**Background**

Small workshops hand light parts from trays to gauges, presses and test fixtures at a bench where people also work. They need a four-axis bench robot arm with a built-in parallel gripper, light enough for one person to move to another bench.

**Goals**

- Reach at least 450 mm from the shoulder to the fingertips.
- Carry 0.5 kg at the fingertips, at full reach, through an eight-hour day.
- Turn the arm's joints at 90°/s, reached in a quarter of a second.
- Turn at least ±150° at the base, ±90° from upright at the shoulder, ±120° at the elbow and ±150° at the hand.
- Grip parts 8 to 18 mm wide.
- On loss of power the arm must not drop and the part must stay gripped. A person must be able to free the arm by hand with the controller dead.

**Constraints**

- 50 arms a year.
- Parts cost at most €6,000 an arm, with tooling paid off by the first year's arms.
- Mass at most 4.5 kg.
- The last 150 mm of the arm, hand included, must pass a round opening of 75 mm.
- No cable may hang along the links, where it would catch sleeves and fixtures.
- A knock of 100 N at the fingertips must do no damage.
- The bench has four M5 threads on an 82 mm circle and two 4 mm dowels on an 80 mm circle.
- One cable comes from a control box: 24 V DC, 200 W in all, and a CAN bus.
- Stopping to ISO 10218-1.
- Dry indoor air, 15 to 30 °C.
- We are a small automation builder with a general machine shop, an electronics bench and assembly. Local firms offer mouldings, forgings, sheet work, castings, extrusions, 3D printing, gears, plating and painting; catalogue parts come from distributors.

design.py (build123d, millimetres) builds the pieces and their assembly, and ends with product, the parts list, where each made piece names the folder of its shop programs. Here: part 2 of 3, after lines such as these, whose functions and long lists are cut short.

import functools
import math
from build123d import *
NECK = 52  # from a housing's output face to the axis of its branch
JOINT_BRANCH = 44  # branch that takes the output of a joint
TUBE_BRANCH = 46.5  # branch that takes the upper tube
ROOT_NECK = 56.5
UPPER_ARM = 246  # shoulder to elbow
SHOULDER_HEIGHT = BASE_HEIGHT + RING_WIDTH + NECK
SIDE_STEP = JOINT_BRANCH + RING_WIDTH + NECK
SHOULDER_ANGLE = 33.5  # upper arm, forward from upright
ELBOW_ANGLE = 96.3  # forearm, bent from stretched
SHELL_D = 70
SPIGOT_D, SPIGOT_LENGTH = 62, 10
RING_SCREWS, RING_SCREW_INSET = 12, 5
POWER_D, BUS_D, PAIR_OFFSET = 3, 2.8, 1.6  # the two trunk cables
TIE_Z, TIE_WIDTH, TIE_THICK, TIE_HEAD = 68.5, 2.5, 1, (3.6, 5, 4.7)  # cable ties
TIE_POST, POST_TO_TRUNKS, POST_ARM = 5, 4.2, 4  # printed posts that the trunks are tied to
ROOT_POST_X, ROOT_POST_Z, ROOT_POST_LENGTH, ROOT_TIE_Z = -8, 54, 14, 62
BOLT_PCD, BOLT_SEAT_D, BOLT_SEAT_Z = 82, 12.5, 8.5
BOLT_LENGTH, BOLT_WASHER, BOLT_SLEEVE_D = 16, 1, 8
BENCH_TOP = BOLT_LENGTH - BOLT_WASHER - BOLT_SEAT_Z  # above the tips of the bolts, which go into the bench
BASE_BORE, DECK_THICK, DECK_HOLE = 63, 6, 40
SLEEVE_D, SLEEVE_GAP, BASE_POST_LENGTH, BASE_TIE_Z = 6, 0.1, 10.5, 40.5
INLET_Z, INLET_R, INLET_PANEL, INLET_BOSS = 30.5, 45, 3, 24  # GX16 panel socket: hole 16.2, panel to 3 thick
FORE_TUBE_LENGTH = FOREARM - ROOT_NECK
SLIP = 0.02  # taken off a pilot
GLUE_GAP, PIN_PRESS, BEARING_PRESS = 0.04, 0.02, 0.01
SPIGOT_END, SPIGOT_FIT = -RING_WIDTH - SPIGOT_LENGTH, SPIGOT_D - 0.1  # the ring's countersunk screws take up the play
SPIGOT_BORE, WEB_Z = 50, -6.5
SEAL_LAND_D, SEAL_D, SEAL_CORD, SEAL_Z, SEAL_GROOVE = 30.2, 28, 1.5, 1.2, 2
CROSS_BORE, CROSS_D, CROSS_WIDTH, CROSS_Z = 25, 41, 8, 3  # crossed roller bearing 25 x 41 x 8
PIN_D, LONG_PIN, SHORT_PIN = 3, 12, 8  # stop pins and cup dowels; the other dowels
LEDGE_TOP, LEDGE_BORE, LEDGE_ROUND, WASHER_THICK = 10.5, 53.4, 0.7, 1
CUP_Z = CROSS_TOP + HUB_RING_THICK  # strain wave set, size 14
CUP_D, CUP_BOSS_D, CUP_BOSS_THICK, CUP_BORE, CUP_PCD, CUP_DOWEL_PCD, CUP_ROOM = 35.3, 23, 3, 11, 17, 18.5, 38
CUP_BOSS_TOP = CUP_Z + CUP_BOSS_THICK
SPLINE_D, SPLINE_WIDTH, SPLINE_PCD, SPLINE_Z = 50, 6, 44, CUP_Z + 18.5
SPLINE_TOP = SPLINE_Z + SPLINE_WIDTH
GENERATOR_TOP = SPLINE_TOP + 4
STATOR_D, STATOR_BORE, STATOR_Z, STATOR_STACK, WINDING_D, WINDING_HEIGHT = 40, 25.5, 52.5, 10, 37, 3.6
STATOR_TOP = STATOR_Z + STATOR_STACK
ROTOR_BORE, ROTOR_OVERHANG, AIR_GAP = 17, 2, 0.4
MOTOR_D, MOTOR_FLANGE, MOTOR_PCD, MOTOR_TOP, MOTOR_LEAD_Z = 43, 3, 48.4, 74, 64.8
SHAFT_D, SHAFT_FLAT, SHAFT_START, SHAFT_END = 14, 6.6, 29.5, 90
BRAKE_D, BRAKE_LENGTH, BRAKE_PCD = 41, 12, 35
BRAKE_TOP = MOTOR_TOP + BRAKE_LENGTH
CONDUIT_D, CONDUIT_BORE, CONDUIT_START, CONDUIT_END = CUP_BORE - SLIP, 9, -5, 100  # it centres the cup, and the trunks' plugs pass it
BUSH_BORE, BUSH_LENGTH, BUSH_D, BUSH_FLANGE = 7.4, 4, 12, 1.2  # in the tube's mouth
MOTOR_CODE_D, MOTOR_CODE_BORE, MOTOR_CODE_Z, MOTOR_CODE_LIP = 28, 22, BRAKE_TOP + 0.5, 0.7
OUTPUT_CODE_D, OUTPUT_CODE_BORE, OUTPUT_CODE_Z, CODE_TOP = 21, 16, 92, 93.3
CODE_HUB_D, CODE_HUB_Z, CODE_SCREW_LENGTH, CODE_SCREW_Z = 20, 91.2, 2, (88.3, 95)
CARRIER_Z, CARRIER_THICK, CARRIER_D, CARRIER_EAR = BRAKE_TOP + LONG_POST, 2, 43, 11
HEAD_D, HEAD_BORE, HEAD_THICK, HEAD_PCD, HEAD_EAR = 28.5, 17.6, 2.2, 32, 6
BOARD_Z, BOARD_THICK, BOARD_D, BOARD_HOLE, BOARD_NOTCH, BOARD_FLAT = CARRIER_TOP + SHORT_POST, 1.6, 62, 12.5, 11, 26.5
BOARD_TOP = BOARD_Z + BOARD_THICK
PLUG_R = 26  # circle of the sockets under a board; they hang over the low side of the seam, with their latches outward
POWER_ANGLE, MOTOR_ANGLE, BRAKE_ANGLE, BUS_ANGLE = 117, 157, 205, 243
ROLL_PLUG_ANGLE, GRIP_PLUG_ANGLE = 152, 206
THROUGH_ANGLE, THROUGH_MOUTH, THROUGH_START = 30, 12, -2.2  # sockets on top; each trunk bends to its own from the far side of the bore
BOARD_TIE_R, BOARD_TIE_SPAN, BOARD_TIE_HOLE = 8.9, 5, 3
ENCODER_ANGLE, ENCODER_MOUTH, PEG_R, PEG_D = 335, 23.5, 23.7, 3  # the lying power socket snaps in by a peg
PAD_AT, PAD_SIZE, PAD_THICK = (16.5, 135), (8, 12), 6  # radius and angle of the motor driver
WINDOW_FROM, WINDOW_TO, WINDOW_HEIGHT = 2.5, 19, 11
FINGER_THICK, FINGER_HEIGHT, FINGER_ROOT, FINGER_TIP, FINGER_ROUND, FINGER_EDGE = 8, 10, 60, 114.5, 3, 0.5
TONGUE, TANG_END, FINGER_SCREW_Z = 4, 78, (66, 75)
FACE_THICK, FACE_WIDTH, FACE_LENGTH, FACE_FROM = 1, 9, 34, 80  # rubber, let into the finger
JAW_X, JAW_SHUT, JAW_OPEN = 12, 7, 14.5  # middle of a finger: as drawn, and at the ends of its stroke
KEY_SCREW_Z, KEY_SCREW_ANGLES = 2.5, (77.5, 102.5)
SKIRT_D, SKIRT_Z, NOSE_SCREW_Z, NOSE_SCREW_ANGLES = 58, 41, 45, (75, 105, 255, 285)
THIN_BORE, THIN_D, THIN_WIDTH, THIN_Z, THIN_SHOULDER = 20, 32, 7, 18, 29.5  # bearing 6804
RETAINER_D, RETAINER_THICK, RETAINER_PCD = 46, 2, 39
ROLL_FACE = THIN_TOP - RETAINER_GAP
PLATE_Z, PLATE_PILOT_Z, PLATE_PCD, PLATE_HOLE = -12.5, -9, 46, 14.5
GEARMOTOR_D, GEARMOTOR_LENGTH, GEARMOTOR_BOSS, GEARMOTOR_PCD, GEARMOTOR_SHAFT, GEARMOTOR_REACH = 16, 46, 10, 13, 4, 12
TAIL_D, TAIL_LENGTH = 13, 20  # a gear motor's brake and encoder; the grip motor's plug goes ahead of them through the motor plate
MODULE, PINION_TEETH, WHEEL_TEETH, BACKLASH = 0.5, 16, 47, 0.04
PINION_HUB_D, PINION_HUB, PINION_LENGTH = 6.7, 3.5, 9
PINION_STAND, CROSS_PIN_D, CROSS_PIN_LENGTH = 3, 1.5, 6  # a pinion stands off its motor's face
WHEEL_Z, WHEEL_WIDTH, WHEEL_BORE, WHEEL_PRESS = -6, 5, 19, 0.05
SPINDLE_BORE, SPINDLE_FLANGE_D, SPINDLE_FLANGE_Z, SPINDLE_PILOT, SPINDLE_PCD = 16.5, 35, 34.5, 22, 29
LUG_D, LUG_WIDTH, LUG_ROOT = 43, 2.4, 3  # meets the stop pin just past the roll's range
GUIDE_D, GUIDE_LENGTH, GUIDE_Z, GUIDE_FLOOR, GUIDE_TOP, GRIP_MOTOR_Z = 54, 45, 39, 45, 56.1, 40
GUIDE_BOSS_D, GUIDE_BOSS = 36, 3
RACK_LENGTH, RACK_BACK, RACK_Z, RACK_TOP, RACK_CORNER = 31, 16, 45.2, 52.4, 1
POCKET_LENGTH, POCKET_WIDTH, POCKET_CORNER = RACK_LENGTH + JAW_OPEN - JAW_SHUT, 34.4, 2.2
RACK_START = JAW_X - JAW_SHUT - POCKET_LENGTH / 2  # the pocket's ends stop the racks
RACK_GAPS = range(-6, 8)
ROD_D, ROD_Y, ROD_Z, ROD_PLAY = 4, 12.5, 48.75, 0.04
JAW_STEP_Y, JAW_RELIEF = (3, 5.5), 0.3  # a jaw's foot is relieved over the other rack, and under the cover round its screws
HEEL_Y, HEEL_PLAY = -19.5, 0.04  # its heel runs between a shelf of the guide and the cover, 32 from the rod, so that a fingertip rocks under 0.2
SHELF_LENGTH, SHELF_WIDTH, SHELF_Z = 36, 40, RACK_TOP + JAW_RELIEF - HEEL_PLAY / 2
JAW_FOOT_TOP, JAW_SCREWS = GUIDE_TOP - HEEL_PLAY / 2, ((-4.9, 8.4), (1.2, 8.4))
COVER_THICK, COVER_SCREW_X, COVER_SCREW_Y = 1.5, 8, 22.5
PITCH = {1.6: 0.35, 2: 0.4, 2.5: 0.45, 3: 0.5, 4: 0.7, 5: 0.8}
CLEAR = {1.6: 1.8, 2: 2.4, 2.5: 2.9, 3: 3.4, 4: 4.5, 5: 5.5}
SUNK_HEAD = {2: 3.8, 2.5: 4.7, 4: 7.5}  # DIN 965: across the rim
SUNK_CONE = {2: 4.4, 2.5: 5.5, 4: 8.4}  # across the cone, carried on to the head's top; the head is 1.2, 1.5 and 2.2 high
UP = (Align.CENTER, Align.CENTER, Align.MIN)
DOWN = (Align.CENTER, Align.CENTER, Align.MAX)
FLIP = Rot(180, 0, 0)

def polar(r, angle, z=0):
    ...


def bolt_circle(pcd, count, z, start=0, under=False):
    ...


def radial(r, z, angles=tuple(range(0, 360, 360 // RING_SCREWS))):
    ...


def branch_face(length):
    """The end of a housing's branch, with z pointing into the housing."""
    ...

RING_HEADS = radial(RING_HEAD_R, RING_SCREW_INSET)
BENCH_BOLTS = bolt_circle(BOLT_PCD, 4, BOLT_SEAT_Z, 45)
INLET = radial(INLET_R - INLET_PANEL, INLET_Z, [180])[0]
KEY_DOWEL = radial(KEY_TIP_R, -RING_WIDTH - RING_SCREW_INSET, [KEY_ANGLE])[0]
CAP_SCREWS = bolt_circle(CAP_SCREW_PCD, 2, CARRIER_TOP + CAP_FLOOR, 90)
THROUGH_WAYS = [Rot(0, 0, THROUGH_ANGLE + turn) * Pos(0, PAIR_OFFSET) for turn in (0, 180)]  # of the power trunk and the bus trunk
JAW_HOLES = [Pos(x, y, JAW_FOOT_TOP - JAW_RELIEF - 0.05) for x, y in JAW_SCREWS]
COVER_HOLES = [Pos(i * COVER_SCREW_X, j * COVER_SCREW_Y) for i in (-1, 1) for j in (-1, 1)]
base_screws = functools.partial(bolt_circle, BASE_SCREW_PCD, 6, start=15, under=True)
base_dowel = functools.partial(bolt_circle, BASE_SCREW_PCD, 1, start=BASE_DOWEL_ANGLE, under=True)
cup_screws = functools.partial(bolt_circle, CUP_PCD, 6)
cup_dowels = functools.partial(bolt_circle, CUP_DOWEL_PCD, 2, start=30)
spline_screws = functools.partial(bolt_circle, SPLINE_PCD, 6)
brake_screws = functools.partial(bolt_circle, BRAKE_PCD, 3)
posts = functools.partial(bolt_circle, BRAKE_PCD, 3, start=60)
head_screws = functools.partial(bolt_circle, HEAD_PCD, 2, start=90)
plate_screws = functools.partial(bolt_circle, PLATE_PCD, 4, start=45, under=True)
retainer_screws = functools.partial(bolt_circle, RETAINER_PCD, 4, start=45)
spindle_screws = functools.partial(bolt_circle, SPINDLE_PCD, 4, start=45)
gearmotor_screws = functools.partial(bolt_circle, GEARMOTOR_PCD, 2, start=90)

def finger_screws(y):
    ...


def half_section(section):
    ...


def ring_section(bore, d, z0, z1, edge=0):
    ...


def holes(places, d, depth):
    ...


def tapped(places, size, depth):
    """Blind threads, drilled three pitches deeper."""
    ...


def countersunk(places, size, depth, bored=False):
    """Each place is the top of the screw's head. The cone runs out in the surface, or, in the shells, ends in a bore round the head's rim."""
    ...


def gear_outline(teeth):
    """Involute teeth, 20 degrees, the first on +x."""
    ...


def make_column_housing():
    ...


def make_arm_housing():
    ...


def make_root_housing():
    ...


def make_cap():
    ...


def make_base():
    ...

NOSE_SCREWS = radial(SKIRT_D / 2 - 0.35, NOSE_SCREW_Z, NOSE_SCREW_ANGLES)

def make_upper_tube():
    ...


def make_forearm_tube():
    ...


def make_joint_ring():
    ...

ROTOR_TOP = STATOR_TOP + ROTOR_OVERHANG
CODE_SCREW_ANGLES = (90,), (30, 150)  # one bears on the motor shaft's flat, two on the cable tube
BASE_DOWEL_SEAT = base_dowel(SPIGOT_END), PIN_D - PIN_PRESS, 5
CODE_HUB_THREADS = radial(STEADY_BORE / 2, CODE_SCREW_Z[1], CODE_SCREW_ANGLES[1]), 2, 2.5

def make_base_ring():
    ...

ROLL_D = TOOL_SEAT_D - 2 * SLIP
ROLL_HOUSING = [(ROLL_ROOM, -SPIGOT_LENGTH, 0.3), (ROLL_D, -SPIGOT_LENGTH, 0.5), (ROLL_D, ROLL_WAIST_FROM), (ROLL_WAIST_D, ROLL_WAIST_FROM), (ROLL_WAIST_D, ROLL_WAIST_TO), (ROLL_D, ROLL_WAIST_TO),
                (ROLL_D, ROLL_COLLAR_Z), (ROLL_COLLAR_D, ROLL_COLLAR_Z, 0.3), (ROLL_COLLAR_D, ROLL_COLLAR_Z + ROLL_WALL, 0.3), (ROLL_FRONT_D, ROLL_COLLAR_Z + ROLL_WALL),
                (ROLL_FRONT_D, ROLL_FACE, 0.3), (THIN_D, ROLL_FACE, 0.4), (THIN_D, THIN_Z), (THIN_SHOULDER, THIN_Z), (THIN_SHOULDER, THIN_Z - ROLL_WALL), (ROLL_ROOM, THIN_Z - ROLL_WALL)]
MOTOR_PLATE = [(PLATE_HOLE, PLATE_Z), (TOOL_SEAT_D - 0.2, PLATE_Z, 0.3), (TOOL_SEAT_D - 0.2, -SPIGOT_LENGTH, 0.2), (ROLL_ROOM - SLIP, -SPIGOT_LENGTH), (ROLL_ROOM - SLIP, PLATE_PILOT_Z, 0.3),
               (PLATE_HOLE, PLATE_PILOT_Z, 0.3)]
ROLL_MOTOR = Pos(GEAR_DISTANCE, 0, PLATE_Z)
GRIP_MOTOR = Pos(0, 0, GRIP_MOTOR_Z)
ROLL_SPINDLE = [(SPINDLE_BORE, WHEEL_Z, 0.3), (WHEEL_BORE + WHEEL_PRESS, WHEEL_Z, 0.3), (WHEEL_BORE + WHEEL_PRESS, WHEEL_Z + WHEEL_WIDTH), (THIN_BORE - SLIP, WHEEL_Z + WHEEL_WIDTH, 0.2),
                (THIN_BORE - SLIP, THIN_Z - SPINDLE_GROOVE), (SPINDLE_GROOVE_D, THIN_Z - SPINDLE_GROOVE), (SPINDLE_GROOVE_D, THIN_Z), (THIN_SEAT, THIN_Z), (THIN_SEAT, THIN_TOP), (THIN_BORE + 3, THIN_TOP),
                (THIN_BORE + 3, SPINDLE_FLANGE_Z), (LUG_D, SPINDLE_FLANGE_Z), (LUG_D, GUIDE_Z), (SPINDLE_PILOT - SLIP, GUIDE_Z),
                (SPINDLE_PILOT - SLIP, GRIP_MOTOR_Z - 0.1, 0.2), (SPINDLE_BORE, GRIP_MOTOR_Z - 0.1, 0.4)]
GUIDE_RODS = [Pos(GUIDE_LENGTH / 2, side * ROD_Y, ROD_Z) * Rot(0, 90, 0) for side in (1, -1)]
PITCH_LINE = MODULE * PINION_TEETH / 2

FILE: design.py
JAW_FOOT = [(2, HEEL_Y), (4.5, -10), (4.5, 12), (-8.2, 12), (-8.2, 4.5), (-0.5, HEEL_Y)]
TANG_TOP = FINGER_HEIGHT / 2 - TONGUE
# holes: places, size and depth
ROLL_THREADS = radial(ROLL_D / 2, -RING_SCREW_INSET) + radial(ROLL_D / 2, KEY_SCREW_Z, KEY_SCREW_ANGLES), 2.5, 4.3
PLATE_THREADS = plate_screws(-SPIGOT_LENGTH), 2, 4.5
RETAINER_THREADS = retainer_screws(ROLL_FACE), 2.5, 5.5
SPINDLE_THREADS = spindle_screws(GUIDE_Z), 2.5, GUIDE_Z - SPINDLE_FLANGE_Z
COVER_THREADS = [Pos(0, 0, GUIDE_TOP) * place for place in COVER_HOLES], 2.5, 5.5
NOSE_THREADS = radial(GUIDE_D / 2, NOSE_SCREW_Z, NOSE_SCREW_ANGLES), 2, 5.2
RACK_THREADS = [Pos(JAW_X + x, y, RACK_TOP) for x, y in JAW_SCREWS], 2.5, RACK_TOP - RACK_Z
CROSS_HOLE = radial(PINION_HUB_D / 2, PINION_HUB / 2, [0]), CROSS_PIN_D, PINION_HUB_D
ROLL_PIN_SEAT = [Pos(RETAINER_PCD / 2, 0, ROLL_FACE)], PIN_D - PIN_PRESS, 7
ROD_SEATS = GUIDE_RODS, ROD_D - PIN_PRESS, GUIDE_LENGTH
ROLL_MOTOR_SEAT = [ROLL_MOTOR * FLIP], GEARMOTOR_BOSS, 1.7
PINION_HOLE = [ROLL_MOTOR * FLIP], PINION_HUB_D + 0.8, PLATE_PILOT_Z - PLATE_Z
ROLL_MOTOR_HOLES = [ROLL_MOTOR * place for place in gearmotor_screws(0, under=True)], CLEAR[1.6], PLATE_PILOT_Z - PLATE_Z
PLATE_HOLES = plate_screws(PLATE_Z), 2.2, -SPIGOT_LENGTH - PLATE_Z
GRIP_MOTOR_HEADS = gearmotor_screws(GUIDE_FLOOR), 3.5, 2
GRIP_MOTOR_HOLES = gearmotor_screws(GUIDE_FLOOR), CLEAR[1.6], GUIDE_FLOOR - GRIP_MOTOR_Z
GUIDE_HEADS = spindle_screws(GUIDE_FLOOR - 0.15), 2.5, GUIDE_FLOOR - GUIDE_Z
RETAINER_HEADS = retainer_screws(RETAINER_THICK - 0.05), 2.5, RETAINER_THICK
FINGER_HEADS = finger_screws(FINGER_HEIGHT / 2 - 0.15), 2, TONGUE


def make_roll_housing():
    with BuildPart() as housing:
        revolve(half_section(ROLL_HOUSING), Axis.Z)
        holes(*ROLL_THREADS)
        tapped(*PLATE_THREADS)
        tapped(*RETAINER_THREADS)
        holes(*ROLL_PIN_SEAT)
    return housing.part


def make_motor_plate():
    with BuildPart() as plate:
        revolve(half_section(MOTOR_PLATE), Axis.Z)
        holes(*ROLL_MOTOR_SEAT)
        holes(*PINION_HOLE)
        holes(*ROLL_MOTOR_HOLES)
        holes(*PLATE_HOLES)
    return plate.part


def make_bearing_retainer():
    with BuildPart() as retainer:
        with BuildSketch():
            Circle(RETAINER_D / 2)
            Circle(THIN_SHOULDER / 2, mode=Mode.SUBTRACT)
        extrude(amount=RETAINER_THICK)
        countersunk(*RETAINER_HEADS)
        holes([Pos(RETAINER_PCD / 2, 0, RETAINER_THICK)], PIN_D + 0.2, RETAINER_THICK)
    return retainer.part


def spindle_flange():
    with BuildSketch() as outline:
        Circle(SPINDLE_FLANGE_D / 2)
        Rectangle(LUG_D / 2 - 0.3, LUG_WIDTH, align=(Align.MAX, Align.CENTER))
        fillet([v for v in outline.vertices() if -SPINDLE_FLANGE_D / 2 < v.X < 0], LUG_ROOT)
    return outline.sketch


def make_roll_spindle():
    with BuildPart() as spindle:
        revolve(half_section(ROLL_SPINDLE), Axis.Z)
        extrude(spindle_flange(), GRIP_MOTOR_Z, both=True, mode=Mode.INTERSECT)
        holes(*SPINDLE_THREADS)
    return spindle.part


def make_roll_wheel():
    with BuildPart() as wheel:
        extrude(gear_outline(WHEEL_TEETH), WHEEL_WIDTH)
        Hole(WHEEL_BORE / 2)
        chamfer([e for e in wheel.edges().filter_by(GeomType.CIRCLE) if e.is_closed], 0.2)
    return wheel.part


def make_pinion():
    with BuildPart() as pinion:
        extrude(Pos(0, 0, PINION_HUB) * gear_outline(PINION_TEETH), PINION_LENGTH - PINION_HUB)
        Cylinder(PINION_HUB_D / 2, PINION_HUB, align=UP)
        Hole(GEARMOTOR_SHAFT / 2)
        chamfer(pinion.edges().group_by(Axis.Z)[0], 0.2)
        holes(*CROSS_HOLE)
    return pinion.part


def guide_outline():
    with BuildSketch() as outline:
        Circle(GUIDE_D / 2)
        Rectangle(GUIDE_LENGTH, GUIDE_D + 2, mode=Mode.INTERSECT)
    return outline.sketch


def make_jaw_guide():
    with BuildPart() as guide:
        extrude(Pos(0, 0, GUIDE_TOP) * guide_outline(), GUIDE_Z + GUIDE_BOSS - GUIDE_TOP)
        with Locations((0, 0, GUIDE_Z)):
            Cylinder(GUIDE_BOSS_D / 2, GUIDE_BOSS, align=UP)
        with BuildSketch(Plane.XY.offset(GUIDE_TOP)):
            RectangleRounded(SHELF_LENGTH, SHELF_WIDTH, POCKET_CORNER)
        extrude(amount=SHELF_Z - GUIDE_TOP, mode=Mode.SUBTRACT)
        with BuildSketch(Plane.XY.offset(GUIDE_TOP)):
            RectangleRounded(POCKET_LENGTH, POCKET_WIDTH, POCKET_CORNER)
        extrude(amount=GUIDE_FLOOR - GUIDE_TOP, mode=Mode.SUBTRACT)
        holes([GRIP_MOTOR], SPINDLE_PILOT, GRIP_MOTOR_Z - GUIDE_Z)
        holes([Pos(0, 0, GUIDE_FLOOR)], GEARMOTOR_BOSS, 6)
        holes(*GRIP_MOTOR_HEADS)
        holes(*GRIP_MOTOR_HOLES)
        countersunk(*GUIDE_HEADS)
        holes(*ROD_SEATS)
        tapped(*COVER_THREADS)
        tapped(*NOSE_THREADS)
    return guide.part


def make_guide_cover():
    with BuildPart() as cover:
        extrude(guide_outline(), COVER_THICK)
        with BuildSketch():
            RectangleRounded(2 * WINDOW_TO + 1, WINDOW_HEIGHT + 0.5, 1)
            with Locations(*COVER_HOLES):
                Circle(CLEAR[2.5] / 2)
        extrude(amount=COVER_THICK, mode=Mode.SUBTRACT)
    return cover.part


def rack_blank():
    with BuildSketch() as blank:
        with Locations((RACK_START, PITCH_LINE - MODULE)):
            Rectangle(RACK_LENGTH, RACK_BACK - PITCH_LINE + MODULE, align=Align.MIN)
        chamfer(blank.vertices().group_by(Axis.Y)[-1], RACK_CORNER)
    return blank.sketch


def make_rack():
    tip, root, flank = PITCH_LINE - MODULE, PITCH_LINE + 1.25 * MODULE, math.tan(math.radians(20))
    half = lambda y: (math.pi * MODULE / 2 + BACKLASH) / 2 - (y - PITCH_LINE) * flank
    with BuildPart() as rack:
        with BuildSketch(Plane.XY.offset(RACK_Z)):
            add(rack_blank())
            with Locations([(k * math.pi * MODULE, 0) for k in RACK_GAPS]):
                Polygon((-half(tip), tip), (half(tip), tip), (half(root), root), (-half(root), root), align=None, mode=Mode.SUBTRACT)
        extrude(amount=RACK_TOP - RACK_Z)
        holes(GUIDE_RODS[:1], ROD_D + ROD_PLAY, GUIDE_LENGTH)
        holes(*RACK_THREADS)
    return rack.part


def tang_threads(side):
    return [Rot(0, 0, 90 - 90 * side) * place for place in finger_screws(TANG_TOP)], 2, FINGER_HEIGHT - TONGUE


def jaw(side):
    """A foot on the rack and a tang for the finger; side is 1 on the upper rack and -1 on the lower, which is turned half round."""
    with BuildPart() as part:
        with BuildSketch(Plane.XY.offset(RACK_TOP)):
            Polygon(*JAW_FOOT, align=None)
        extrude(amount=JAW_FOOT_TOP - RACK_TOP)
        with Locations((0, JAW_STEP_Y[0], RACK_TOP)):
            Box(GUIDE_D, GUIDE_D, JAW_RELIEF, align=(Align.CENTER, Align.MAX, Align.MIN), mode=Mode.SUBTRACT)
        with Locations((0, JAW_STEP_Y[1], JAW_FOOT_TOP)):
            Box(GUIDE_D, GUIDE_D, JAW_RELIEF, align=(Align.CENTER, Align.MIN, Align.MAX), mode=Mode.SUBTRACT)
        with Locations((0, -side * TONGUE / 2, JAW_FOOT_TOP)):
            Box(FINGER_THICK, FINGER_HEIGHT - TONGUE, TANG_END - JAW_FOOT_TOP, align=UP)
        countersunk(JAW_HOLES, 2.5, 4)
        holes(*tang_threads(side))
    return part.part


def make_upper_jaw():
    return jaw(1)


def make_lower_jaw():
    return jaw(-1)


def finger_plan():
    with BuildSketch(Plane.XZ) as plan:
        with Locations((0, FINGER_ROOT)):
            Rectangle(FINGER_THICK, FINGER_TIP - FINGER_ROOT, align=(Align.CENTER, Align.MIN))
        fillet(plan.vertices().group_by(Axis.Y)[-1].sort_by(Axis.X)[-1], FINGER_ROUND)
    return plan.sketch


def make_left_finger():
    with BuildPart() as finger:
        extrude(finger_plan(), FINGER_HEIGHT / 2, both=True)
        chamfer(finger.edges().group_by(Axis.Y)[0] + finger.edges().group_by(Axis.Y)[-1], FINGER_EDGE)
        with Locations((0, TANG_TOP, TANG_END)):  # half lap for the jaw's tang
            Box(FINGER_THICK, FINGER_HEIGHT, TANG_END, align=(Align.CENTER, Align.MAX, Align.MAX), mode=Mode.SUBTRACT)
        with Locations((-FINGER_THICK / 2, 0, FACE_FROM)):  # cut back for the rubber face
            Box(2 * FACE_THICK, 2 * FINGER_HEIGHT, FINGER_TIP, align=UP, mode=Mode.SUBTRACT)
        countersunk(*FINGER_HEADS)
    return finger.part


def make_right_finger():
    with BuildPart() as finger:
        add(mirror(make_left_finger(), Plane.YZ, mode=Mode.PRIVATE))
    return finger.part


def make_finger_face():
    """Rubber, glued in flush with the finger's metal."""
    with BuildPart() as face:
        with Locations(((FACE_THICK - FINGER_THICK) / 2, 0, FINGER_TIP)):
            Box(FACE_THICK, FACE_WIDTH, FACE_LENGTH, align=DOWN)
    return face.part


def turned(section):
    with BuildPart() as part:
        revolve(half_section(section), Axis.Z)
    return part.part


def screw(size, length, head, key):
    """head: its section from the shank outward and up; key: across the flats of its socket, 0 for a cross recess."""
    top = head[-1][1]
    with BuildPart() as part:
        revolve(half_section([(0, -length), (size, -length, 0.12 * size), *head, (0, top)]), Axis.Z)
        with BuildSketch(Plane.XY.offset(top)):
            if key:
                RegularPolygon(key / 2, 6, major_radius=False)
            else:
                Rectangle(size, size / 4)
                Rectangle(size / 4, size)
        extrude(amount=-0.35 * size, mode=Mode.SUBTRACT)
    return part.part


@functools.cache
def make_cap_screw(size, length):  # ISO 4762
    d, key = {1.6: (3, 1.5), 2: (3.8, 1.5), 2.5: (4.5, 2), 3: (5.5, 2.5)}[size]
    return screw(size, length, [(size, 0), (d, 0), (d, size, 0.1 * size)], key)


def make_cover_screw():  # ISO 7380 M2.5 x 6
    return screw(2.5, 6, [(2.5, 0), (4.7, 0), (4.7, 0.2), (3.8, 0.9), (2.1, 1.4)], 1.5)


@functools.cache
def make_sunk_screw(size, length, key=0):  # DIN 965; a six-lobe socket is drawn as a hexagon
    rim, cone = SUNK_HEAD[size], SUNK_CONE[size]
    return screw(size, length, [(size, (size - cone) / 2), (rim, (rim - cone) / 2), (rim, 0)], key)


def make_board_screw():  # M3 x 5 button head with its captive spring washer, pressed flat
    return screw(3, 4.5, [(3, 0), (6, 0), (6, 0.5), (5.7, 0.5), (5.7, 0.75), (4.6, 1.6), (2.6, 2.15)], 2)


def make_set_screw(size, length):  # ISO 4026
    return screw(size, length, [(size, 0)], size / 2)


def make_bench_bolt():  # ISO 4017 M5 x 16
    with BuildPart() as bolt:
        with BuildSketch():
            RegularPolygon(4, 6, major_radius=False, rotation=30)
        extrude(amount=3.5)
        revolve(half_section([(0, 0), (9.4, 0, 0.5), (9.4, 3.5, 0.6), (0, 3.5)]), Axis.Z, mode=Mode.INTERSECT)
        Cylinder(2.5, BOLT_LENGTH, align=DOWN)
    return bolt.part


def make_dowel(d, length):  # ISO 8734
    return turned([(0, 0), (d, 0, 0.1 * d), (d, length, 0.1 * d), (0, length)])


def make_cross_pin():  # ISO 8752, drawn as it lies in its hole
    with BuildPart() as pin:
        revolve(half_section([(0.6 * CROSS_PIN_D, 0), (CROSS_PIN_D, 0, 0.15), (CROSS_PIN_D, -CROSS_PIN_LENGTH, 0.15), (0.6 * CROSS_PIN_D, -CROSS_PIN_LENGTH)]), Axis.Z)
        Box(0.18, CROSS_PIN_D, CROSS_PIN_LENGTH, align=(Align.CENTER, Align.MAX, Align.MAX), mode=Mode.SUBTRACT)
    return pin.part


def make_standoff(length, depth):  # M3, 5.5 across flats, stud 6 long
    with BuildPart() as standoff:
        with BuildSketch():
            RegularPolygon(2.75, 6, major_radius=False, rotation=30)
        extrude(amount=length)
        revolve(half_section([(0, -6), (3, -6, 0.3), (3, -0.75), (2.35, -0.75), (2.35, 0), (0, 0)]), Axis.Z)
        holes([Pos(0, 0, length)], 3, depth)
    return standoff.part


def make_circlip(groove, thick, width, lug, gap):  # DIN 471
    with BuildPart() as clip:
        with BuildSketch():
            with Locations((0, 0.2 * width)):
                Circle(groove / 2 + 0.8 * width)
            with Locations((0, -0.3 * groove)):
                Rectangle(gap + 2 * lug, groove, align=(Align.CENTER, Align.MAX))
            Circle(groove / 2 + lug, mode=Mode.INTERSECT)
            Circle(groove / 2, mode=Mode.SUBTRACT)
            Rectangle(gap, groove, align=(Align.CENTER, Align.MAX), mode=Mode.SUBTRACT)
            with Locations([polar(groove / 2 + lug / 2, 270 + side * math.degrees((gap + lug) / (groove + lug))) for side in (-1, 1)]):
                Circle(lug / 4, mode=Mode.SUBTRACT)
        extrude(amount=thick)
    return clip.part


def make_ball_ring(bore, d, width, inner):
    """The row of balls is drawn as a ridge on the inner ring"""
    land, play = bore + 0.32 * (d - bore), 0.1
    race = lambda size: [(size, 0), (size, 0.3 * width), (size + 0.4 * width, 0.5 * width), (size, 0.7 * width), (size, width)]
    return turned([(bore, 0, 0.3), *race(land), (bore, width, 0.3)] if inner else [(d, 0, 0.3), *race(land + play), (d, width, 0.3)])


def make_cross_ring(inner):
    """The row of rollers is drawn as a ridge on the inner ring"""
    circle, half, middle = 32.7, 2.1, CROSS_WIDTH / 2
    if inner:
        return turned([(CROSS_BORE, 0, 0.4), (circle - 0.5, 0), (circle - 0.5, middle - half), (circle, middle - half), (circle + 2 * half, middle), (circle, middle + half),
                       (circle - 0.5, middle + half), (circle - 0.5, CROSS_WIDTH), (CROSS_BORE, CROSS_WIDTH, 0.4)])
    return turned([(circle + 0.5, 0), (CROSS_D, 0, 0.4), (CROSS_D, CROSS_WIDTH, 0.4), (circle + 0.5, CROSS_WIDTH), (circle + 0.5, middle + half), (circle + 0.5 + 2 * half, middle), (circle + 0.5, middle - half)])

def make_output_seal():
    """Its groove squeezes it by 13 % and is filled to 68 %."""
    with BuildPart() as seal:
        Torus((SEAL_D + SEAL_CORD) / 2, SEAL_CORD / 2)
    return seal.part


def make_circular_spline():
    with BuildPart() as ring:
        revolve(half_section([(CUP_D + 0.3, SPLINE_Z), (SPLINE_D - SLIP, SPLINE_Z, 0.5), (SPLINE_D - SLIP, SPLINE_TOP, 0.5), (CUP_D + 0.3, SPLINE_TOP)]), Axis.Z)  # the fine teeth are drawn smooth
        holes(spline_screws(SPLINE_TOP), 3.5, SPLINE_WIDTH)
    return ring.part


def make_flexspline():
    with BuildPart() as cup:
        revolve(half_section([(CUP_BORE, CUP_Z), (CUP_BOSS_D, CUP_Z), (CUP_BOSS_D, CUP_Z + 0.2), (CUP_D - 0.4, CUP_Z + 0.2, 1.5), (CUP_D - 0.4, SPLINE_Z - 0.4), (CUP_D, SPLINE_Z), (CUP_D, SPLINE_TOP),
                              (CUP_D - 1.3, SPLINE_TOP), (CUP_D - 1.3, CUP_Z + 0.65, 1.3), (CUP_BOSS_D, CUP_Z + 0.65), (CUP_BOSS_D, CUP_BOSS_TOP), (CUP_BORE, CUP_BOSS_TOP)]), Axis.Z)
        holes(cup_screws(CUP_BOSS_TOP), 3.5, CUP_BOSS_THICK)
        holes(cup_dowels(CUP_BOSS_TOP), PIN_D, CUP_BOSS_THICK)
    return cup.part


def flatted_bore(z):
    with BuildSketch(Plane.XY.offset(z)) as bore:
        Circle(SHAFT_D / 2)
        with Locations((0, SHAFT_FLAT + SLIP)):
            Rectangle(SHAFT_D, 2, align=(Align.CENTER, Align.MIN), mode=Mode.SUBTRACT)
    return bore.sketch


def make_wave_generator():
    top, balls = SPLINE_TOP - 0.3, 29.2
    with BuildPart() as plug:
        revolve(half_section([(0, SPLINE_Z), (CUP_D - 1.5, SPLINE_Z, 0.3), (CUP_D - 1.5, top), (balls + 2.6, top), (balls + 2.6, SPLINE_Z + 3), (balls - 2.6, SPLINE_Z + 3), (balls - 2.6, top),
                              (20, top), (20, GENERATOR_TOP, 0.3), (0, GENERATOR_TOP)]), Axis.Z)
        with Locations(*bolt_circle(balls, 23, SPLINE_Z + 3.4)):
            Sphere(1.2)
        extrude(flatted_bore(SPLINE_Z), GENERATOR_TOP - SPLINE_Z, mode=Mode.SUBTRACT)
    return plug.part


def make_stator_stack():
    with BuildPart() as stack:
        revolve(half_section([(STATOR_BORE, STATOR_Z), (STATOR_D, STATOR_Z, 0.4), (STATOR_D, STATOR_TOP, 0.4), (STATOR_BORE, STATOR_TOP)]), Axis.Z)
        with Locations(*bolt_circle(STATOR_BORE, 12, STATOR_Z)):
            Box(2.4, 1.2, STATOR_STACK, align=UP, mode=Mode.SUBTRACT)  # slot mouths
    return stack.part


def make_stator_windings():
    bore = STATOR_BORE + 2.6
    with BuildPart() as windings:
        for z, way in ((STATOR_Z, -1), (STATOR_TOP, 1)):
            end = z + way * WINDING_HEIGHT
            revolve(half_section([(bore, z), (WINDING_D, z), (WINDING_D, end, 1), (bore, end, 1)]), Axis.Z)
            with Locations(*bolt_circle((bore + WINDING_D) / 2, 12, end)):
                Box(7, 0.8, 1.5 * WINDING_HEIGHT, mode=Mode.SUBTRACT)  # between the coils
    return windings.part


def make_rotor():
    d, start = STATOR_BORE - 2 * AIR_GAP, STATOR_Z - ROTOR_OVERHANG
    with BuildPart() as rotor:
        revolve(half_section([(ROTOR_BORE, start), (d, start), (d, ROTOR_TOP), (ROTOR_BORE, ROTOR_TOP, 0.4)]), Axis.Z)
        with Locations(*bolt_circle(d, 14, start)):
            Box(4.2, 0.5, ROTOR_TOP - start, align=UP, mode=Mode.SUBTRACT)  # between the magnets
    return rotor.part


def make_brake_body():
    """Flange, armature plate and magnet body, on three sleeves round the disc."""
    with BuildPart() as body:
        revolve(half_section(ring_section(18, BRAKE_D, MOTOR_TOP, MOTOR_TOP + 1.5)), Axis.Z)
        revolve(half_section([(18, MOTOR_TOP + 3.5), (BRAKE_D, MOTOR_TOP + 3.5), (BRAKE_D, MOTOR_TOP + 4.8), (BRAKE_D - 2, MOTOR_TOP + 4.8), (BRAKE_D - 2, MOTOR_TOP + 5),
                              (BRAKE_D, MOTOR_TOP + 5), (BRAKE_D, BRAKE_TOP, 0.4), (18, BRAKE_TOP)]), Axis.Z)
        with Locations(*brake_screws(MOTOR_TOP + 1.5)):
            Cylinder(2.25, 2, align=UP)
        holes(brake_screws(BRAKE_TOP), 2.7, BRAKE_LENGTH)
        holes(posts(BRAKE_TOP), 3, 6.7)
    return body.part


def make_brake_disc():
    """Drawn with the brake lifted."""
    with BuildPart() as disc:
        revolve(half_section([(0, MOTOR_TOP), (17, MOTOR_TOP), (17, MOTOR_TOP + 1.6), (29.5, MOTOR_TOP + 1.6), (29.5, MOTOR_TOP + 3.4), (17, MOTOR_TOP + 3.4), (17, MOTOR_TOP + 6), (0, MOTOR_TOP + 6)]), Axis.Z)
        extrude(flatted_bore(MOTOR_TOP), 6, mode=Mode.SUBTRACT)
    return disc.part


MOTOR_CODE_THREAD = radial(MOTOR_CODE_D / 2, CODE_SCREW_Z[0], CODE_SCREW_ANGLES[0]), 2, (MOTOR_CODE_D - SHAFT_D) / 2 + 0.2


def make_motor_code_ring():
    """Its hub stops on the shaft's end, and a set screw holds it."""
    lip = SHAFT_END + MOTOR_CODE_LIP
    with BuildPart() as ring:
        revolve(half_section([(SHAFT_D, MOTOR_CODE_Z, 0.3), (MOTOR_CODE_D, MOTOR_CODE_Z), (MOTOR_CODE_D, CODE_TOP), (MOTOR_CODE_BORE, CODE_TOP), (MOTOR_CODE_BORE, lip),
                              (SHAFT_D - 2, lip), (SHAFT_D - 2, SHAFT_END), (SHAFT_D, SHAFT_END)]), Axis.Z)
        holes(*MOTOR_CODE_THREAD)
    return ring.part


def make_output_code_ring():
    return turned(ring_section(OUTPUT_CODE_BORE, OUTPUT_CODE_D, OUTPUT_CODE_Z, CODE_TOP))


def make_encoder_head():
    with BuildPart() as head:
        with BuildSketch(Plane.XY.offset(CARRIER_Z)):
            Circle(HEAD_D / 2)
            SlotCenterToCenter(HEAD_PCD, HEAD_EAR, rotation=90)
            Circle(HEAD_BORE / 2, mode=Mode.SUBTRACT)
        extrude(amount=-HEAD_THICK)
        holes(head_screws(CARRIER_Z), 2, HEAD_THICK)
    return head.part


def make_thermal_pad():
    with BuildPart() as pad:
        Box(*PAD_SIZE, PAD_THICK, align=UP)  # the board squeezes it by a sixth
    return pad.part


def connector(width, thick, socket, mated, latch, narrower):
    """The lead leaves along +z. A soldered socket and the keyed plug in it are drawn as one"""
    with BuildPart() as pair:
        Box(thick, width, socket, align=UP)
        Box(thick - 0.4, width - narrower, mated, align=UP)
        with Locations((thick / 2 - 0.4, 0, socket - 2)):
            Box(latch + 0.4, 3, mated - socket + 1, align=(Align.MIN, Align.CENTER, Align.MIN))  # key and latch
    return pair.part


# thickness, socket's and mated length, how far the latch stands out, and how much narrower the plug is
MICRO_FIT, PH, GH = (4.4, 9.9, 17, 2.6, 2.8), (4.5, 6, 8, 0.5, 0.2), (4.2, 4.1, 7, 0.5, 2)


def make_cable_bush():
    """Its flange lies under z = 0. It is slit, so that it goes over the trunks once their plugs have passed; drawn closed"""
    stem = CONDUIT_BORE + 0.05
    return turned([(BUSH_BORE, -BUSH_FLANGE, 0.6), (BUSH_D, -BUSH_FLANGE, 0.3), (BUSH_D, 0), (stem, 0), (stem, BUSH_LENGTH, 0.3), (BUSH_BORE, BUSH_LENGTH, 0.3)])


def cable_tie(bundle, head):
    """Drawn tight round the outline of a bundle; its head stands out along the x of a place on that outline."""
    with BuildPart() as tie:
        with BuildSketch():
            offset(bundle, TIE_THICK)
            add(bundle, mode=Mode.SUBTRACT)
        extrude(amount=TIE_WIDTH)
        with Locations(head * Pos(TIE_THICK / 2, 0, TIE_WIDTH / 2)):
            Box(*TIE_HEAD, align=(Align.MIN, Align.CENTER, Align.CENTER))
    return tie.part


def trunk_tie(core, trunks, head_angle):
    with BuildSketch() as bundle:
        Circle(core / 2)
        with Locations(*trunks):
            Circle(POWER_D / 2 + 0.05)
        make_hull()
    return cable_tie(bundle.sketch, Rot(0, 0, head_angle) * Pos(core / 2, 0))


def make_motor_tie():
    return trunk_tie(MOTOR_D, [polar((MOTOR_D + POWER_D) / 2, angle) for angle in (POWER_ANGLE, BUS_ANGLE)], BRAKE_ANGLE)


def make_post_tie():
    return trunk_tie(TIE_POST, [(-POST_TO_TRUNKS, side * PAIR_OFFSET) for side in (-1, 1)], 0)


def make_board_tie():
    """Round one trunk and the web between two holes of the board, whose top is y = 0."""
    web = BOARD_TIE_SPAN - math.sqrt(BOARD_TIE_HOLE ** 2 - TIE_WIDTH ** 2)  # where the band's edges bear
    with BuildSketch() as bundle:
        with Locations((0, (POWER_D - BOARD_THICK) / 2)):
            Rectangle(web, POWER_D + BOARD_THICK)
        fillet(bundle.vertices().group_by(Axis.Y)[-1], POWER_D / 2)
    return cable_tie(bundle.sketch, Pos(0, POWER_D) * Rot(0, 0, 90))


def make_inlet_shell():
    with BuildPart() as shell:
        revolve(half_section([(13.2, -7.5), (16, -7.5), (16, -2.5), (19, -2.5), (19, 0), (16, 0), (16, 11.5, 0.4), (13.2, 11.5)]), Axis.Z)
        Cylinder(6.6, 7.5, align=DOWN)  # insulator
        with Locations((0, 0, -1.25), *bolt_circle(7.6, 7, -1.25)):
            Cylinder(0.5, 21.5)  # pins and solder cups
        with Locations((0, 6.6, 1)):
            Box(2.2, 1.2, 11, align=UP, mode=Mode.SUBTRACT)  # slot for the plug's key
    return shell.part


def make_inlet_nut():
    with BuildPart() as nut:
        with BuildSketch():
            RegularPolygon(9, 6, major_radius=False)
            Circle(8, mode=Mode.SUBTRACT)
        extrude(amount=2)
    return nut.part


def make_gear_motor():
    """Gearbox and motor behind the face at z = 0, then brake and encoder in a slimmer tail."""
    d, tail = GEARMOTOR_D, -GEARMOTOR_LENGTH - TAIL_LENGTH
    with BuildPart() as motor:
        revolve(half_section([(0, tail), (TAIL_D, tail, 0.5), (TAIL_D, -GEARMOTOR_LENGTH), (d - 1, -GEARMOTOR_LENGTH, 0.5), (d - 1, -41), (d, -41), (d, -19.5), (d - 0.8, -19.5), (d - 0.8, -19), (d, -19), (d, 0, 0.2), (GEARMOTOR_BOSS - SLIP, 0),
                              (GEARMOTOR_BOSS - SLIP, 1.5, 0.3), (GEARMOTOR_SHAFT + 0.1, 1.5), (GEARMOTOR_SHAFT + 0.1, -4), (0, -4)]), Axis.Z)
        holes(gearmotor_screws(0), 1.6, 4)
    return motor.part


def make_gear_motor_shaft():
    places, d, depth = CROSS_HOLE
    with BuildPart() as shaft:
        revolve(half_section([(0, -3.9), (GEARMOTOR_SHAFT - SLIP, -3.9), (GEARMOTOR_SHAFT - SLIP, GEARMOTOR_REACH, 0.3), (0, GEARMOTOR_REACH)]), Axis.Z)
        holes([Pos(0, 0, PINION_STAND) * place for place in places], d, depth)
    return shaft.part


# ---- Places
X, Y, Z = Vector(1, 0, 0), Vector(0, 1, 0), Vector(0, 0, 1)
UPPER_WAY = Z.rotate(Axis.Y, SHOULDER_ANGLE)
FORE_WAY = Z.rotate(Axis.Y, SHOULDER_ANGLE + ELBOW_ANGLE)
BENCH = Pos(0, 0, BENCH_TOP)
COLUMN_AT = Z * (BENCH_TOP + SHOULDER_HEIGHT)
SHOULDER_AT = COLUMN_AT - Y * SIDE_STEP
ELBOW_AT = SHOULDER_AT + UPPER_WAY * UPPER_ARM
ROOT_AT = ELBOW_AT + Y * SIDE_STEP


def frame(origin, x, z):
    return Plane(origin, x_dir=x, z_dir=z).location


def housing_at(centre, branch, cap):
    return frame(centre - cap * NECK, branch, cap)


HOUSINGS = COLUMN, SHOULDER, ELBOW, ROOT = [housing_at(COLUMN_AT, -Y, Z), housing_at(SHOULDER_AT, UPPER_WAY, -Y), housing_at(ELBOW_AT, -UPPER_WAY, -Y), housing_at(ROOT_AT, -Y, -FORE_WAY)]
DRIVES = HOUSINGS[:3]
OUTPUTS = [COLUMN, housing_at(SHOULDER_AT, Z, -Y), housing_at(ELBOW_AT, -FORE_WAY, -Y)]  # each stop groove is centred on its joint's zero
BASE_OUTPUT = OUTPUTS[0]
UPPER = frame(SHOULDER_AT + UPPER_WAY * TUBE_BRANCH, Y, UPPER_WAY)
FORE = frame(ROOT_AT + FORE_WAY * ROOT_NECK, Y, FORE_WAY)
TOOL = FORE * Pos(0, 0, FORE_TUBE_LENGTH)
SCREW_RINGS = [COLUMN * branch_face(JOINT_BRANCH), SHOULDER * branch_face(TUBE_BRANCH), ELBOW * branch_face(TUBE_BRANCH), ROOT * branch_face(JOINT_BRANCH)]
FORE_RING = ROOT * Pos(0, 0, NECK - ROOT_NECK)
GEAR_MOTORS = [TOOL * ROLL_MOTOR, TOOL * GRIP_MOTOR]
PINIONS = [at * Pos(0, 0, PINION_STAND) for at in GEAR_MOTORS]
RACKS = [TOOL, TOOL * Rot(0, 0, 180)]
FINGERS = [TOOL * Pos(JAW_X, 0, 0), TOOL * Pos(-JAW_X, 0, 0)]


def under_board(angle):
    return Rot(0, 0, angle) * Pos(PLUG_R, 0, BOARD_Z) * FLIP


def on_board(way, mouth, family, inward=True):
    """A connector that lies on the board along the x of a place, with its lead leaving at x = mouth."""
    sense = -1 if inward else 1
    return way * frame((mouth - sense * family[2], 0, BOARD_TOP + family[0] / 2), Z, sense * X)


THROUGH_POWER, THROUGH_BUS = on_board(THROUGH_WAYS[0], THROUGH_MOUTH, MICRO_FIT), on_board(THROUGH_WAYS[1], THROUGH_MOUTH, GH)
ENCODER_PLUG = on_board(Rot(0, 0, ENCODER_ANGLE), ENCODER_MOUTH, GH, inward=False)


def each(frames, places, piece):
    return [at * place * piece for at in frames for place in places]


def lifted(z):
    return [Pos(0, 0, z)]


HERE = [Pos()]


# ---- Cables
def point(at, x, y=0, z=0):
    return (at * Pos(x if isinstance(x, Vector) else (x, y, z))).position


def way_of(at, x, y, z):
    return point(at, x, y, z) - at.position


def cable(d, finish, corners, bend=3.3):
    """A cable through corners (body, point), each rounded to bend diameters."""
    through = [[corners[0][0], corners[0][1], (corners[1][1] - corners[0][1]).normalized()]]
    for (_, before), (body, corner), (_, after) in zip(corners, corners[1:], corners[2:]):
        a, b = (corner - before).normalized(), (after - corner).normalized()
        half = math.radians(a.get_angle(b)) / 2
        lead = bend * d * math.tan(half)
        if half > 0.2:
            middle = corner + (b - a).normalized() * bend * d * (1 / math.cos(half) - 1)
            through += [[body, corner - a * lead, a], [body, middle, (a + b).normalized()], [body, corner + b * lead, b]]
        else:
            through.append([body, corner, (a + b).normalized()])
    end = [corners[-1][0], corners[-1][1], (corners[-1][1] - corners[-2][1]).normalized()]
    through = [p for p, q in zip(through, through[1:] + [end]) if p is through[0] or (p[1] - q[1]).length > 1] + [end]
    return {"d": d, "finish": finish, "through": [[body, list(at), list(way)] for body, at, way in through]}


def on(body, at, *spots):
    return [(body, point(at, Vector(spot))) for spot in spots]


HOUSING_BODY = ["column", "upper arm", "upper arm", "forearm"]
OUTPUT_BODY = ["base", "column", "forearm"]


def trunk(d, finish, side, angle, upright, way):
    """The four lengths of one trunk cable, from the inlet through every joint to the tool board. side: 1 or -1, where it runs beside the other."""
    mouth, tied, beside, level = BOARD_Z - upright[2], (MOTOR_D + d) / 2, side * PAIR_OFFSET, BOARD_TOP + POWER_D / 2

    def through_joint(k, across):
        """From the output's side, where it lies displaced by across, up the cable tube, through its tie and to its socket on board k."""
        low, high = point(DRIVES[k].inverse(), DRIVES[k].position + across), point(way, THROUGH_START)
        middle = (low.normalized() + high.normalized()).normalized() * PAIR_OFFSET
        return (on(OUTPUT_BODY[k], DRIVES[k], low + Z * WEB_Z, low + Z * 15, middle + Z * 50) +
                on(HOUSING_BODY[k], DRIVES[k], high + Z * 85, high + Z * level, point(way, THROUGH_MOUTH + 0.5, 0, level)))

    def to_branch(k):
        """From the socket under board k down through the tie, and round the motor to the branch."""
        return on(HOUSING_BODY[k], HOUSINGS[k], polar(PLUG_R, angle, mouth), polar(PLUG_R, angle, 83), polar(tied, angle, 73), polar(tied, angle, 56), polar(29, side * 78, 56),
                  polar(28.5, side * 38, 56), (31, beside, NECK), (JOINT_BRANCH - 4, beside, NECK))

    post = ROOT_POST_X + POST_TO_TRUNKS
    from_root = on("forearm", ROOT, polar(PLUG_R, angle, mouth), polar(PLUG_R, angle, 78), (post, beside, 72), (post, beside, NECK), (SHELL_D / 2, beside, NECK))
    along_tube = on("upper arm", SHOULDER, (TUBE_BRANCH + 10, beside, NECK), (UPPER_ARM / 2, 0, NECK + beside)) + on("upper arm", ELBOW, (TUBE_BRANCH + 10, beside, NECK))
    inlet = [("base", point(BENCH * INLET, 0, 0, -12) + Y * beside), ("base", point(BENCH, 0, beside, INLET_Z))]
    runs = [inlet + through_joint(0, Y * beside), to_branch(0) + through_joint(1, way_of(COLUMN, 0, beside, 0)), to_branch(1) + along_tube + to_branch(2)[::-1],
            (from_root + through_joint(2, way_of(ROOT, 0, beside, 0)))[::-1]]
    return [cable(d, finish, run, 3.1) for run in runs]


def joint_leads(k):
    body, at, head_z, plug_z = HOUSING_BODY[k], DRIVES[k], CARRIER_Z - HEAD_THICK / 2, BOARD_TOP + GH[0] / 2
    return [cable(2.4, "blue plastic", on(body, at, polar(WINDING_D / 2, MOTOR_ANGLE, MOTOR_LEAD_Z), polar(PLUG_R, MOTOR_ANGLE, MOTOR_LEAD_Z), polar(PLUG_R, MOTOR_ANGLE, BOARD_Z - MICRO_FIT[2])), 3.1),
            cable(1.6, "red plastic", on(body, at, polar(BRAKE_D / 2, BRAKE_ANGLE, BRAKE_TOP - 3), polar(PLUG_R, BRAKE_ANGLE, BRAKE_TOP - 3), polar(PLUG_R, BRAKE_ANGLE, BOARD_Z - PH[2]))),
            cable(1.6, "grey plastic", on(body, at, polar(HEAD_D / 2, ENCODER_ANGLE, head_z), polar(29.5, ENCODER_ANGLE, head_z), polar(29.5, ENCODER_ANGLE, plug_z), polar(ENCODER_MOUTH, ENCODER_ANGLE, plug_z)))]


def tool_leads():
    down = lambda angle: on("forearm", ROOT, polar(PLUG_R, angle, BOARD_Z - PH[2]), polar(PLUG_R, angle, 75), polar(10, angle, 25))
    tail = -GEARMOTOR_LENGTH - TAIL_LENGTH
    roll = down(ROLL_PLUG_ANGLE) + on("forearm", TOOL * ROLL_MOTOR, (0, 0, tail - 10), (0, 0, tail))
    grip = down(GRIP_PLUG_ANGLE) + on("forearm", TOOL, (-6, 0, -90), (0, 0, -55)) + on("nose", TOOL * GRIP_MOTOR, (0, 0, tail - 10), (0, 0, tail))
    return [cable(2.8, "grey plastic", roll), cable(2.8, "grey plastic", grip)]


# ---- Lists for the product
def copies(name, count=1, k=0):
    """The copies of a piece in the k-th set of count."""
    return [f"{name}-{k * count + n + 1}" for n in range(count)]


def sets(k, counts):
    return [copy for name, count in counts.items() for copy in copies(name, count, k)]


def one_each(*names):
    return dict.fromkeys(names, 1)


ON_FRAME = {**one_each("Drive frame", "Output bearing outer ring", "Bearing clamp", "Stop pin", "Frame dowel", "Circular spline", "Gear adapter", "Motor housing", "Stator stack", "Stator windings",
                       "Brake body", "Encoder head", "Steady housing", "Steady bearing outer ring", "Wave washer", "Cable tie", "Thermal pad", "Joint board", "Motor connector", "Brake connector",
                       "Encoder connector", "Through power connector", "Through bus connector"),
            "Clamp screw": 8, "Spline screw": 6, "Motor bearing outer ring": 2, "Motor screw": 6, "Brake screw": 3, "Long standoff": 3, "Encoder screw": 2, "Frame screw": 8, "Board tie": 2}
ON_OUTPUT = {**one_each("Output dowel", "Output seal", "Output bearing inner ring", "Hub ring", "Flexspline", "Cup washer", "Cable tube", "Cable bush", "Code hub", "Output code ring", "Steady bearing inner ring", "Joint ring"),
             "Cup screw": 6, "Cup dowel": 2, "Code hub screw": 2}
ON_ROTOR = {**one_each("Motor shaft", "Rotor", "Wave generator", "Shaft circlip", "Brake disc", "Motor code ring", "Code ring screw"), "Motor bearing inner ring": 2}
ON_HOUSING = {**one_each("Cap", "Board carrier", "Power connector", "Bus connector"), "Cap screw": 2, "Clinch nut": 2, "Short standoff": 3, "Board screw": 3, "Ring screw": RING_SCREWS}
FLANGES = ["Base output flange-1", "Shoulder output flange-1", "Elbow output flange-1"]
TIES = [*([f"Cable tie-{k + 1}", *copies("Board tie", 2, k)] for k in range(3)), ["Short cable tie-2"]]
OUTPUT_DOWELS = [BASE_OUTPUT * base_dowel(SPIGOT_END - SHORT_PIN + BASE_DOWEL_SEAT[2] - 0.5)[0], *(at * KEY_DOWEL for at in OUTPUTS[1:])]  # each place is the end that stands out


def made(material, finish, *names):
    return {name: {"folder": name.lower().replace(" ", "_"), "material": material, "finish": finish} for name in names}


def unit(name, material, finish, grams, **more):
    return {"bought": name, "material": material, "finish": finish, "grams": grams, **more}


def thread(male, size, start, end, pitch=None):
    return {"male": male, "d": size, "pitch": pitch or PITCH[size], "from": list(start), "to": list(end)}


def threads_at(places, size, depth):
    return [thread(False, size, place.position, point(place, 0, 0, -depth)) for place in places]


def sunk_screw(size, length, recess="cross recess"):
    return {"bought": f"countersunk screw DIN 965 M{size}x{length}, {recess}, A2", "material": "stainless steel 304", "finish": "stainless steel",
            "threads": [thread(True, size, (0, 0, (size - SUNK_CONE[size]) / 2), (0, 0, -length))]}


def standoff(length, depth, grams):
    return unit(f"male-female hexagon standoff M3 x {length} + 6, 5.5 across flats, brass", "brass", "brass", grams, threads=[thread(True, 3, (0, 0, -0.75), (0, 0, -6)), thread(False, 3, (0, 0, length), (0, 0, length - depth))])


def put(names, way=None, travel=30):
    names = [names] if isinstance(names, str) else names
    return {"put": names} if way is None else {"put": names, "from": list(way), "travel": travel}


def group(name, steps, way, travel):
    return [{"group": name, "steps": steps}, put("@" + name, way, travel)]


def screwed(names, at, places, travel=15):
    return [put(name, way_of(at * place, 0, 0, 1), travel) for name, place in zip(names, places)]


def in_place(name, how="opened"):
    return {"put": [name], "in_place": how}


def module_steps(k):
    """One joint module, built on its frame."""
    up, n = way_of(DRIVES[k], 0, 0, 1), k + 1
    ball = lambda j: [f"Motor bearing outer ring-{2 * k + j}", f"Motor bearing inner ring-{2 * k + j}"]
    output = [put(FLANGES[k]), put(f"Joint ring-{n}", -up), put(f"Output dowel-{n}", way_of(OUTPUT_DOWELS[k], 0, 0, 1), 15), put(copies("Cup dowel", 2, k), up), put(f"Output seal-{n}", up)]
    shaft = [put(f"Motor shaft-{n}"), put(f"Rotor-{n}", -up, 45), put(ball(1), -up), put(ball(2), up)]  # each bearing is pressed on by its inner ring, with the shaft's other end on the anvil
    stator = [put(f"Motor housing-{n}"), put(f"Wave washer-{n}", -up, 40), put([f"Stator stack-{n}", f"Stator windings-{n}"], -up)]  # grease keeps the washer in its seat; the rear bearing passes the stator's bore
    code_hub = [put(f"Code hub-{n}"), put(f"Output code ring-{n}", up)]
    return [put(f"Drive frame-{n}"), put(f"Frame dowel-{n}", up, 40), put([f"Output bearing outer ring-{n}", f"Output bearing inner ring-{n}"], -up), put(f"Stop pin-{n}", -up), put(f"Bearing clamp-{n}", -up),
            put(copies("Clamp screw", 8, k), -up), *group(f"output {n}", output, -up, 40),
            put(f"Cable tube-{n}", up, 60), put(f"Hub ring-{n}", up, 100), put(f"Flexspline-{n}", up, 100), put(f"Cup washer-{n}", up, 100), put(copies("Cup screw", 6, k), up, 45), put(f"Circular spline-{n}", up, 80),
            *group(f"input {n}", [put(f"Gear adapter-{n}"), *group(f"shaft {n}", shaft, up, 40), put(f"Wave generator-{n}", -up), in_place(f"Shaft circlip-{n}")], up, 80),
            put(copies("Spline screw", 6, k), up, 80),
            *group(f"stator {n}", stator, up, 60),
            put(copies("Motor screw", 6, k), up, 60), put([f"Brake body-{n}", f"Brake disc-{n}"], up), put(copies("Brake screw", 3, k), up, 35),
            put(f"Motor code ring-{n}", up), *screwed([f"Code ring screw-{n}"], DRIVES[k], MOTOR_CODE_THREAD[0]),
            *group(f"code hub {n}", code_hub, up, 20), *screwed(copies("Code hub screw", 2, k), OUTPUTS[k], CODE_HUB_THREADS[0]), put(copies("Long standoff", 3, k), up),
            put(f"Cable bush-{n}", -up)]


def board_steps(k):
    """Carrier and board of one housing."""
    up, n, for_joint = way_of(HOUSINGS[k], 0, 0, 1), k + 1, k < 3
    carrier = [put(f"Board carrier-{n}"), put(copies("Clinch nut", 2, k), -up)]
    board = [put(f"Joint board-{n}" if for_joint else "Tool board-1"), put([f"Power connector-{n}", f"Bus connector-{n}"], -up)]
    if for_joint:
        carrier += [put(f"Steady housing-{n}", up), put([f"Steady bearing outer ring-{n}", f"Steady bearing inner ring-{n}"], up),
                    put(f"Encoder head-{n}", -up), put(copies("Encoder screw", 2, k), up), put(f"Thermal pad-{n}", up)]
        board += [put([f"Motor connector-{n}", f"Brake connector-{n}"], -up), put([f"Through power connector-{n}", f"Through bus connector-{n}", f"Encoder connector-{n}"], up)]
    else:
        board += [put(["Tool motor connector-1", "Grip motor connector-1"], -up)]
    return [*group(f"carrier {n}", carrier, up, 30), put(copies("Short standoff", 3, k), up), *group(f"board {n}", board, up, 35), put(copies("Board screw", 3, k), up)]


def cap_steps(k):
    up = way_of(HOUSINGS[k], 0, 0, 1)
    return [*(in_place(tie, "tied") for tie in TIES[k]), put(f"Cap-{k + 1}", up, 70), put(copies("Cap screw", 2, k), up)]


def joint_steps(k, housing):
    """A module goes into its housing from the output side, and is screwed from the cap's side."""
    up, n = way_of(DRIVES[k], 0, 0, 1), k + 1
    return [put(housing), *group(f"module {n}", module_steps(k), -up, 110), put(copies("Frame screw", 8, k), up, 110), *board_steps(k)]


def ring_steps(k):
    return screwed(copies("Ring screw", RING_SCREWS, k), SCREW_RINGS[k], RING_HEADS)


def pinion_steps(k):
    return [put(f"Pinion-{k + 1}", FORE_WAY), put(f"Pinion pin-{k + 1}", Y, 10)]


def tool_steps():
    out, top = FORE_WAY, way_of(TOOL, 0, 1, 0)
    gripper = [put("Jaw guide-1"), *group("grip motor", [put(["Grip motor-1", "Grip motor shaft-1"]), *pinion_steps(1)], -out, 30), put(copies("Gear motor screw", 2, 1), out)]
    roll_drive = [put("Motor plate-1"), put(["Gear motor-1", "Gear motor shaft-1"], -out), put(copies("Gear motor screw", 2, 0), out), *pinion_steps(0)]
    return [put("Roll housing-1"), put(["Roll bearing outer ring-1", "Roll bearing inner ring-1"], out), put(["Roll bearing outer ring-2", "Roll bearing inner ring-2"], out),
            put("Stop pin-4", out), put("Bearing retainer-1", out), put(copies("Retainer screw", 4), out), put("Roll spindle-1", out, 60), in_place("Spindle circlip-1"), put("Roll wheel-1", -out),
            *group("gripper", gripper, out, 90), put(copies("Guide screw", 4), out), put(copies("Rack", 2), out), put(copies("Guide rod", 2), Y, 60),
            put(["Upper jaw-1", "Lower jaw-1"], out), put(copies("Jaw screw", 4), out, 40), put("Guide cover-1", out, 40), put(copies("Cover screw", 4), out, 40),
            put(["Left finger-1", "Right finger-1"], top), put(copies("Finger screw", 4), top), put("Finger face-1", -Y, 10), put("Finger face-2", Y, 10),
            *group("nose", [put("Nose-1"), put("Nose ring-1", -out)], out, 90), *screwed(copies("Nose screw", 4), TOOL, NOSE_SCREWS),
            *group("roll drive", roll_drive, -out, 30), put(copies("Plate screw", 4), -out, 60), put("Tool body-1", -out, 120),
            *screwed(copies("Key screw", 2), TOOL, radial(1, 0, KEY_SCREW_ANGLES))]


def module_joins(k):
    n = k + 1
    pairs = [("Stop pin", "Drive frame", "press"), ("Frame dowel", "Drive frame", "press"), ("Output code ring", "Code hub", "glue"), ("Stator stack", "Motor housing", "glue"), ("Rotor", "Motor shaft", "glue"),
             ("Steady housing", "Board carrier", "glue"), ("Steady bearing outer ring", "Steady housing", "press"), ("Thermal pad", "Board carrier", "glue"), ("Cable tie", "Motor housing", "tie")]
    pairs += [(f"{name} connector", "Joint board", "solder") for name in ("Power", "Bus", "Motor", "Brake", "Encoder", "Through power", "Through bus")]
    return [*([f"{a}-{n}", f"{b}-{n}", how] for a, b, how in pairs), *([ring, f"Motor shaft-{n}", "press"] for ring in copies("Motor bearing inner ring", 2, k)),
            [f"Cable tube-{n}", FLANGES[k], "glue"], *([dowel, FLANGES[k], "press"] for dowel in (f"Output dowel-{n}", *copies("Cup dowel", 2, k))),
            [f"Cable bush-{n}", FLANGES[k], "press"], *([tie, f"Joint board-{n}", "tie"] for tie in copies("Board tie", 2, k))]


if __name__ == "__main__":
    assembly = Compound(children=[
        BENCH * make_base(),  # Base-1
        *each([BENCH], BENCH_BOLTS, turned(ring_section(CLEAR[5], BOLT_SLEEVE_D, -BOLT_SEAT_Z, 0, 0.15))),  # Bench sleeve
        *each([BENCH], BENCH_BOLTS, turned(ring_section(5.3, 10, 0, BOLT_WASHER))),  # Bench washer
        *each([BENCH * Pos(0, 0, BOLT_WASHER)], BENCH_BOLTS, make_bench_bolt()),  # Bench bolt
        BENCH * INLET * make_inlet_shell(),  # Supply socket-1
        BENCH * INLET * Pos(0, 0, INLET_PANEL) * make_inlet_nut(),  # Supply socket nut-1
        BASE_OUTPUT * Pos(0, 0, SPIGOT_END - DECK_THICK - WASHER_THICK) * make_base_ring(),  # Base ring-1
        *each([BASE_OUTPUT], base_screws(SPIGOT_END), turned(ring_section(3.2, SLEEVE_D, 0, DECK_THICK, 0.15))),  # Base sleeve
        *each([BASE_OUTPUT], base_screws(SPIGOT_END - DECK_THICK - WASHER_THICK), make_cap_screw(3, 12)),  # Base screw
        COLUMN * make_column_housing(),  # Column housing-1
        *each([SHOULDER, ELBOW], HERE, make_arm_housing()),  # Arm housing
        ROOT * make_root_housing(),  # Root housing-1
        *each(HOUSINGS, HERE, make_cap()),  # Cap
        *each(HOUSINGS, CAP_SCREWS, make_cap_screw(3, 8)),  # Cap screw
        *each(OUTPUTS, HERE, make_joint_ring()),  # Joint ring
        UPPER * make_upper_tube(),  # Upper tube-1
        FORE * make_forearm_tube(),  # Forearm tube-1
        *each(SCREW_RINGS, RING_HEADS, make_sunk_screw(4, 8, 2.5)),  # Ring screw
        *each([FORE_RING], RING_HEADS, make_sunk_screw(4, 8)),  # Forearm screw
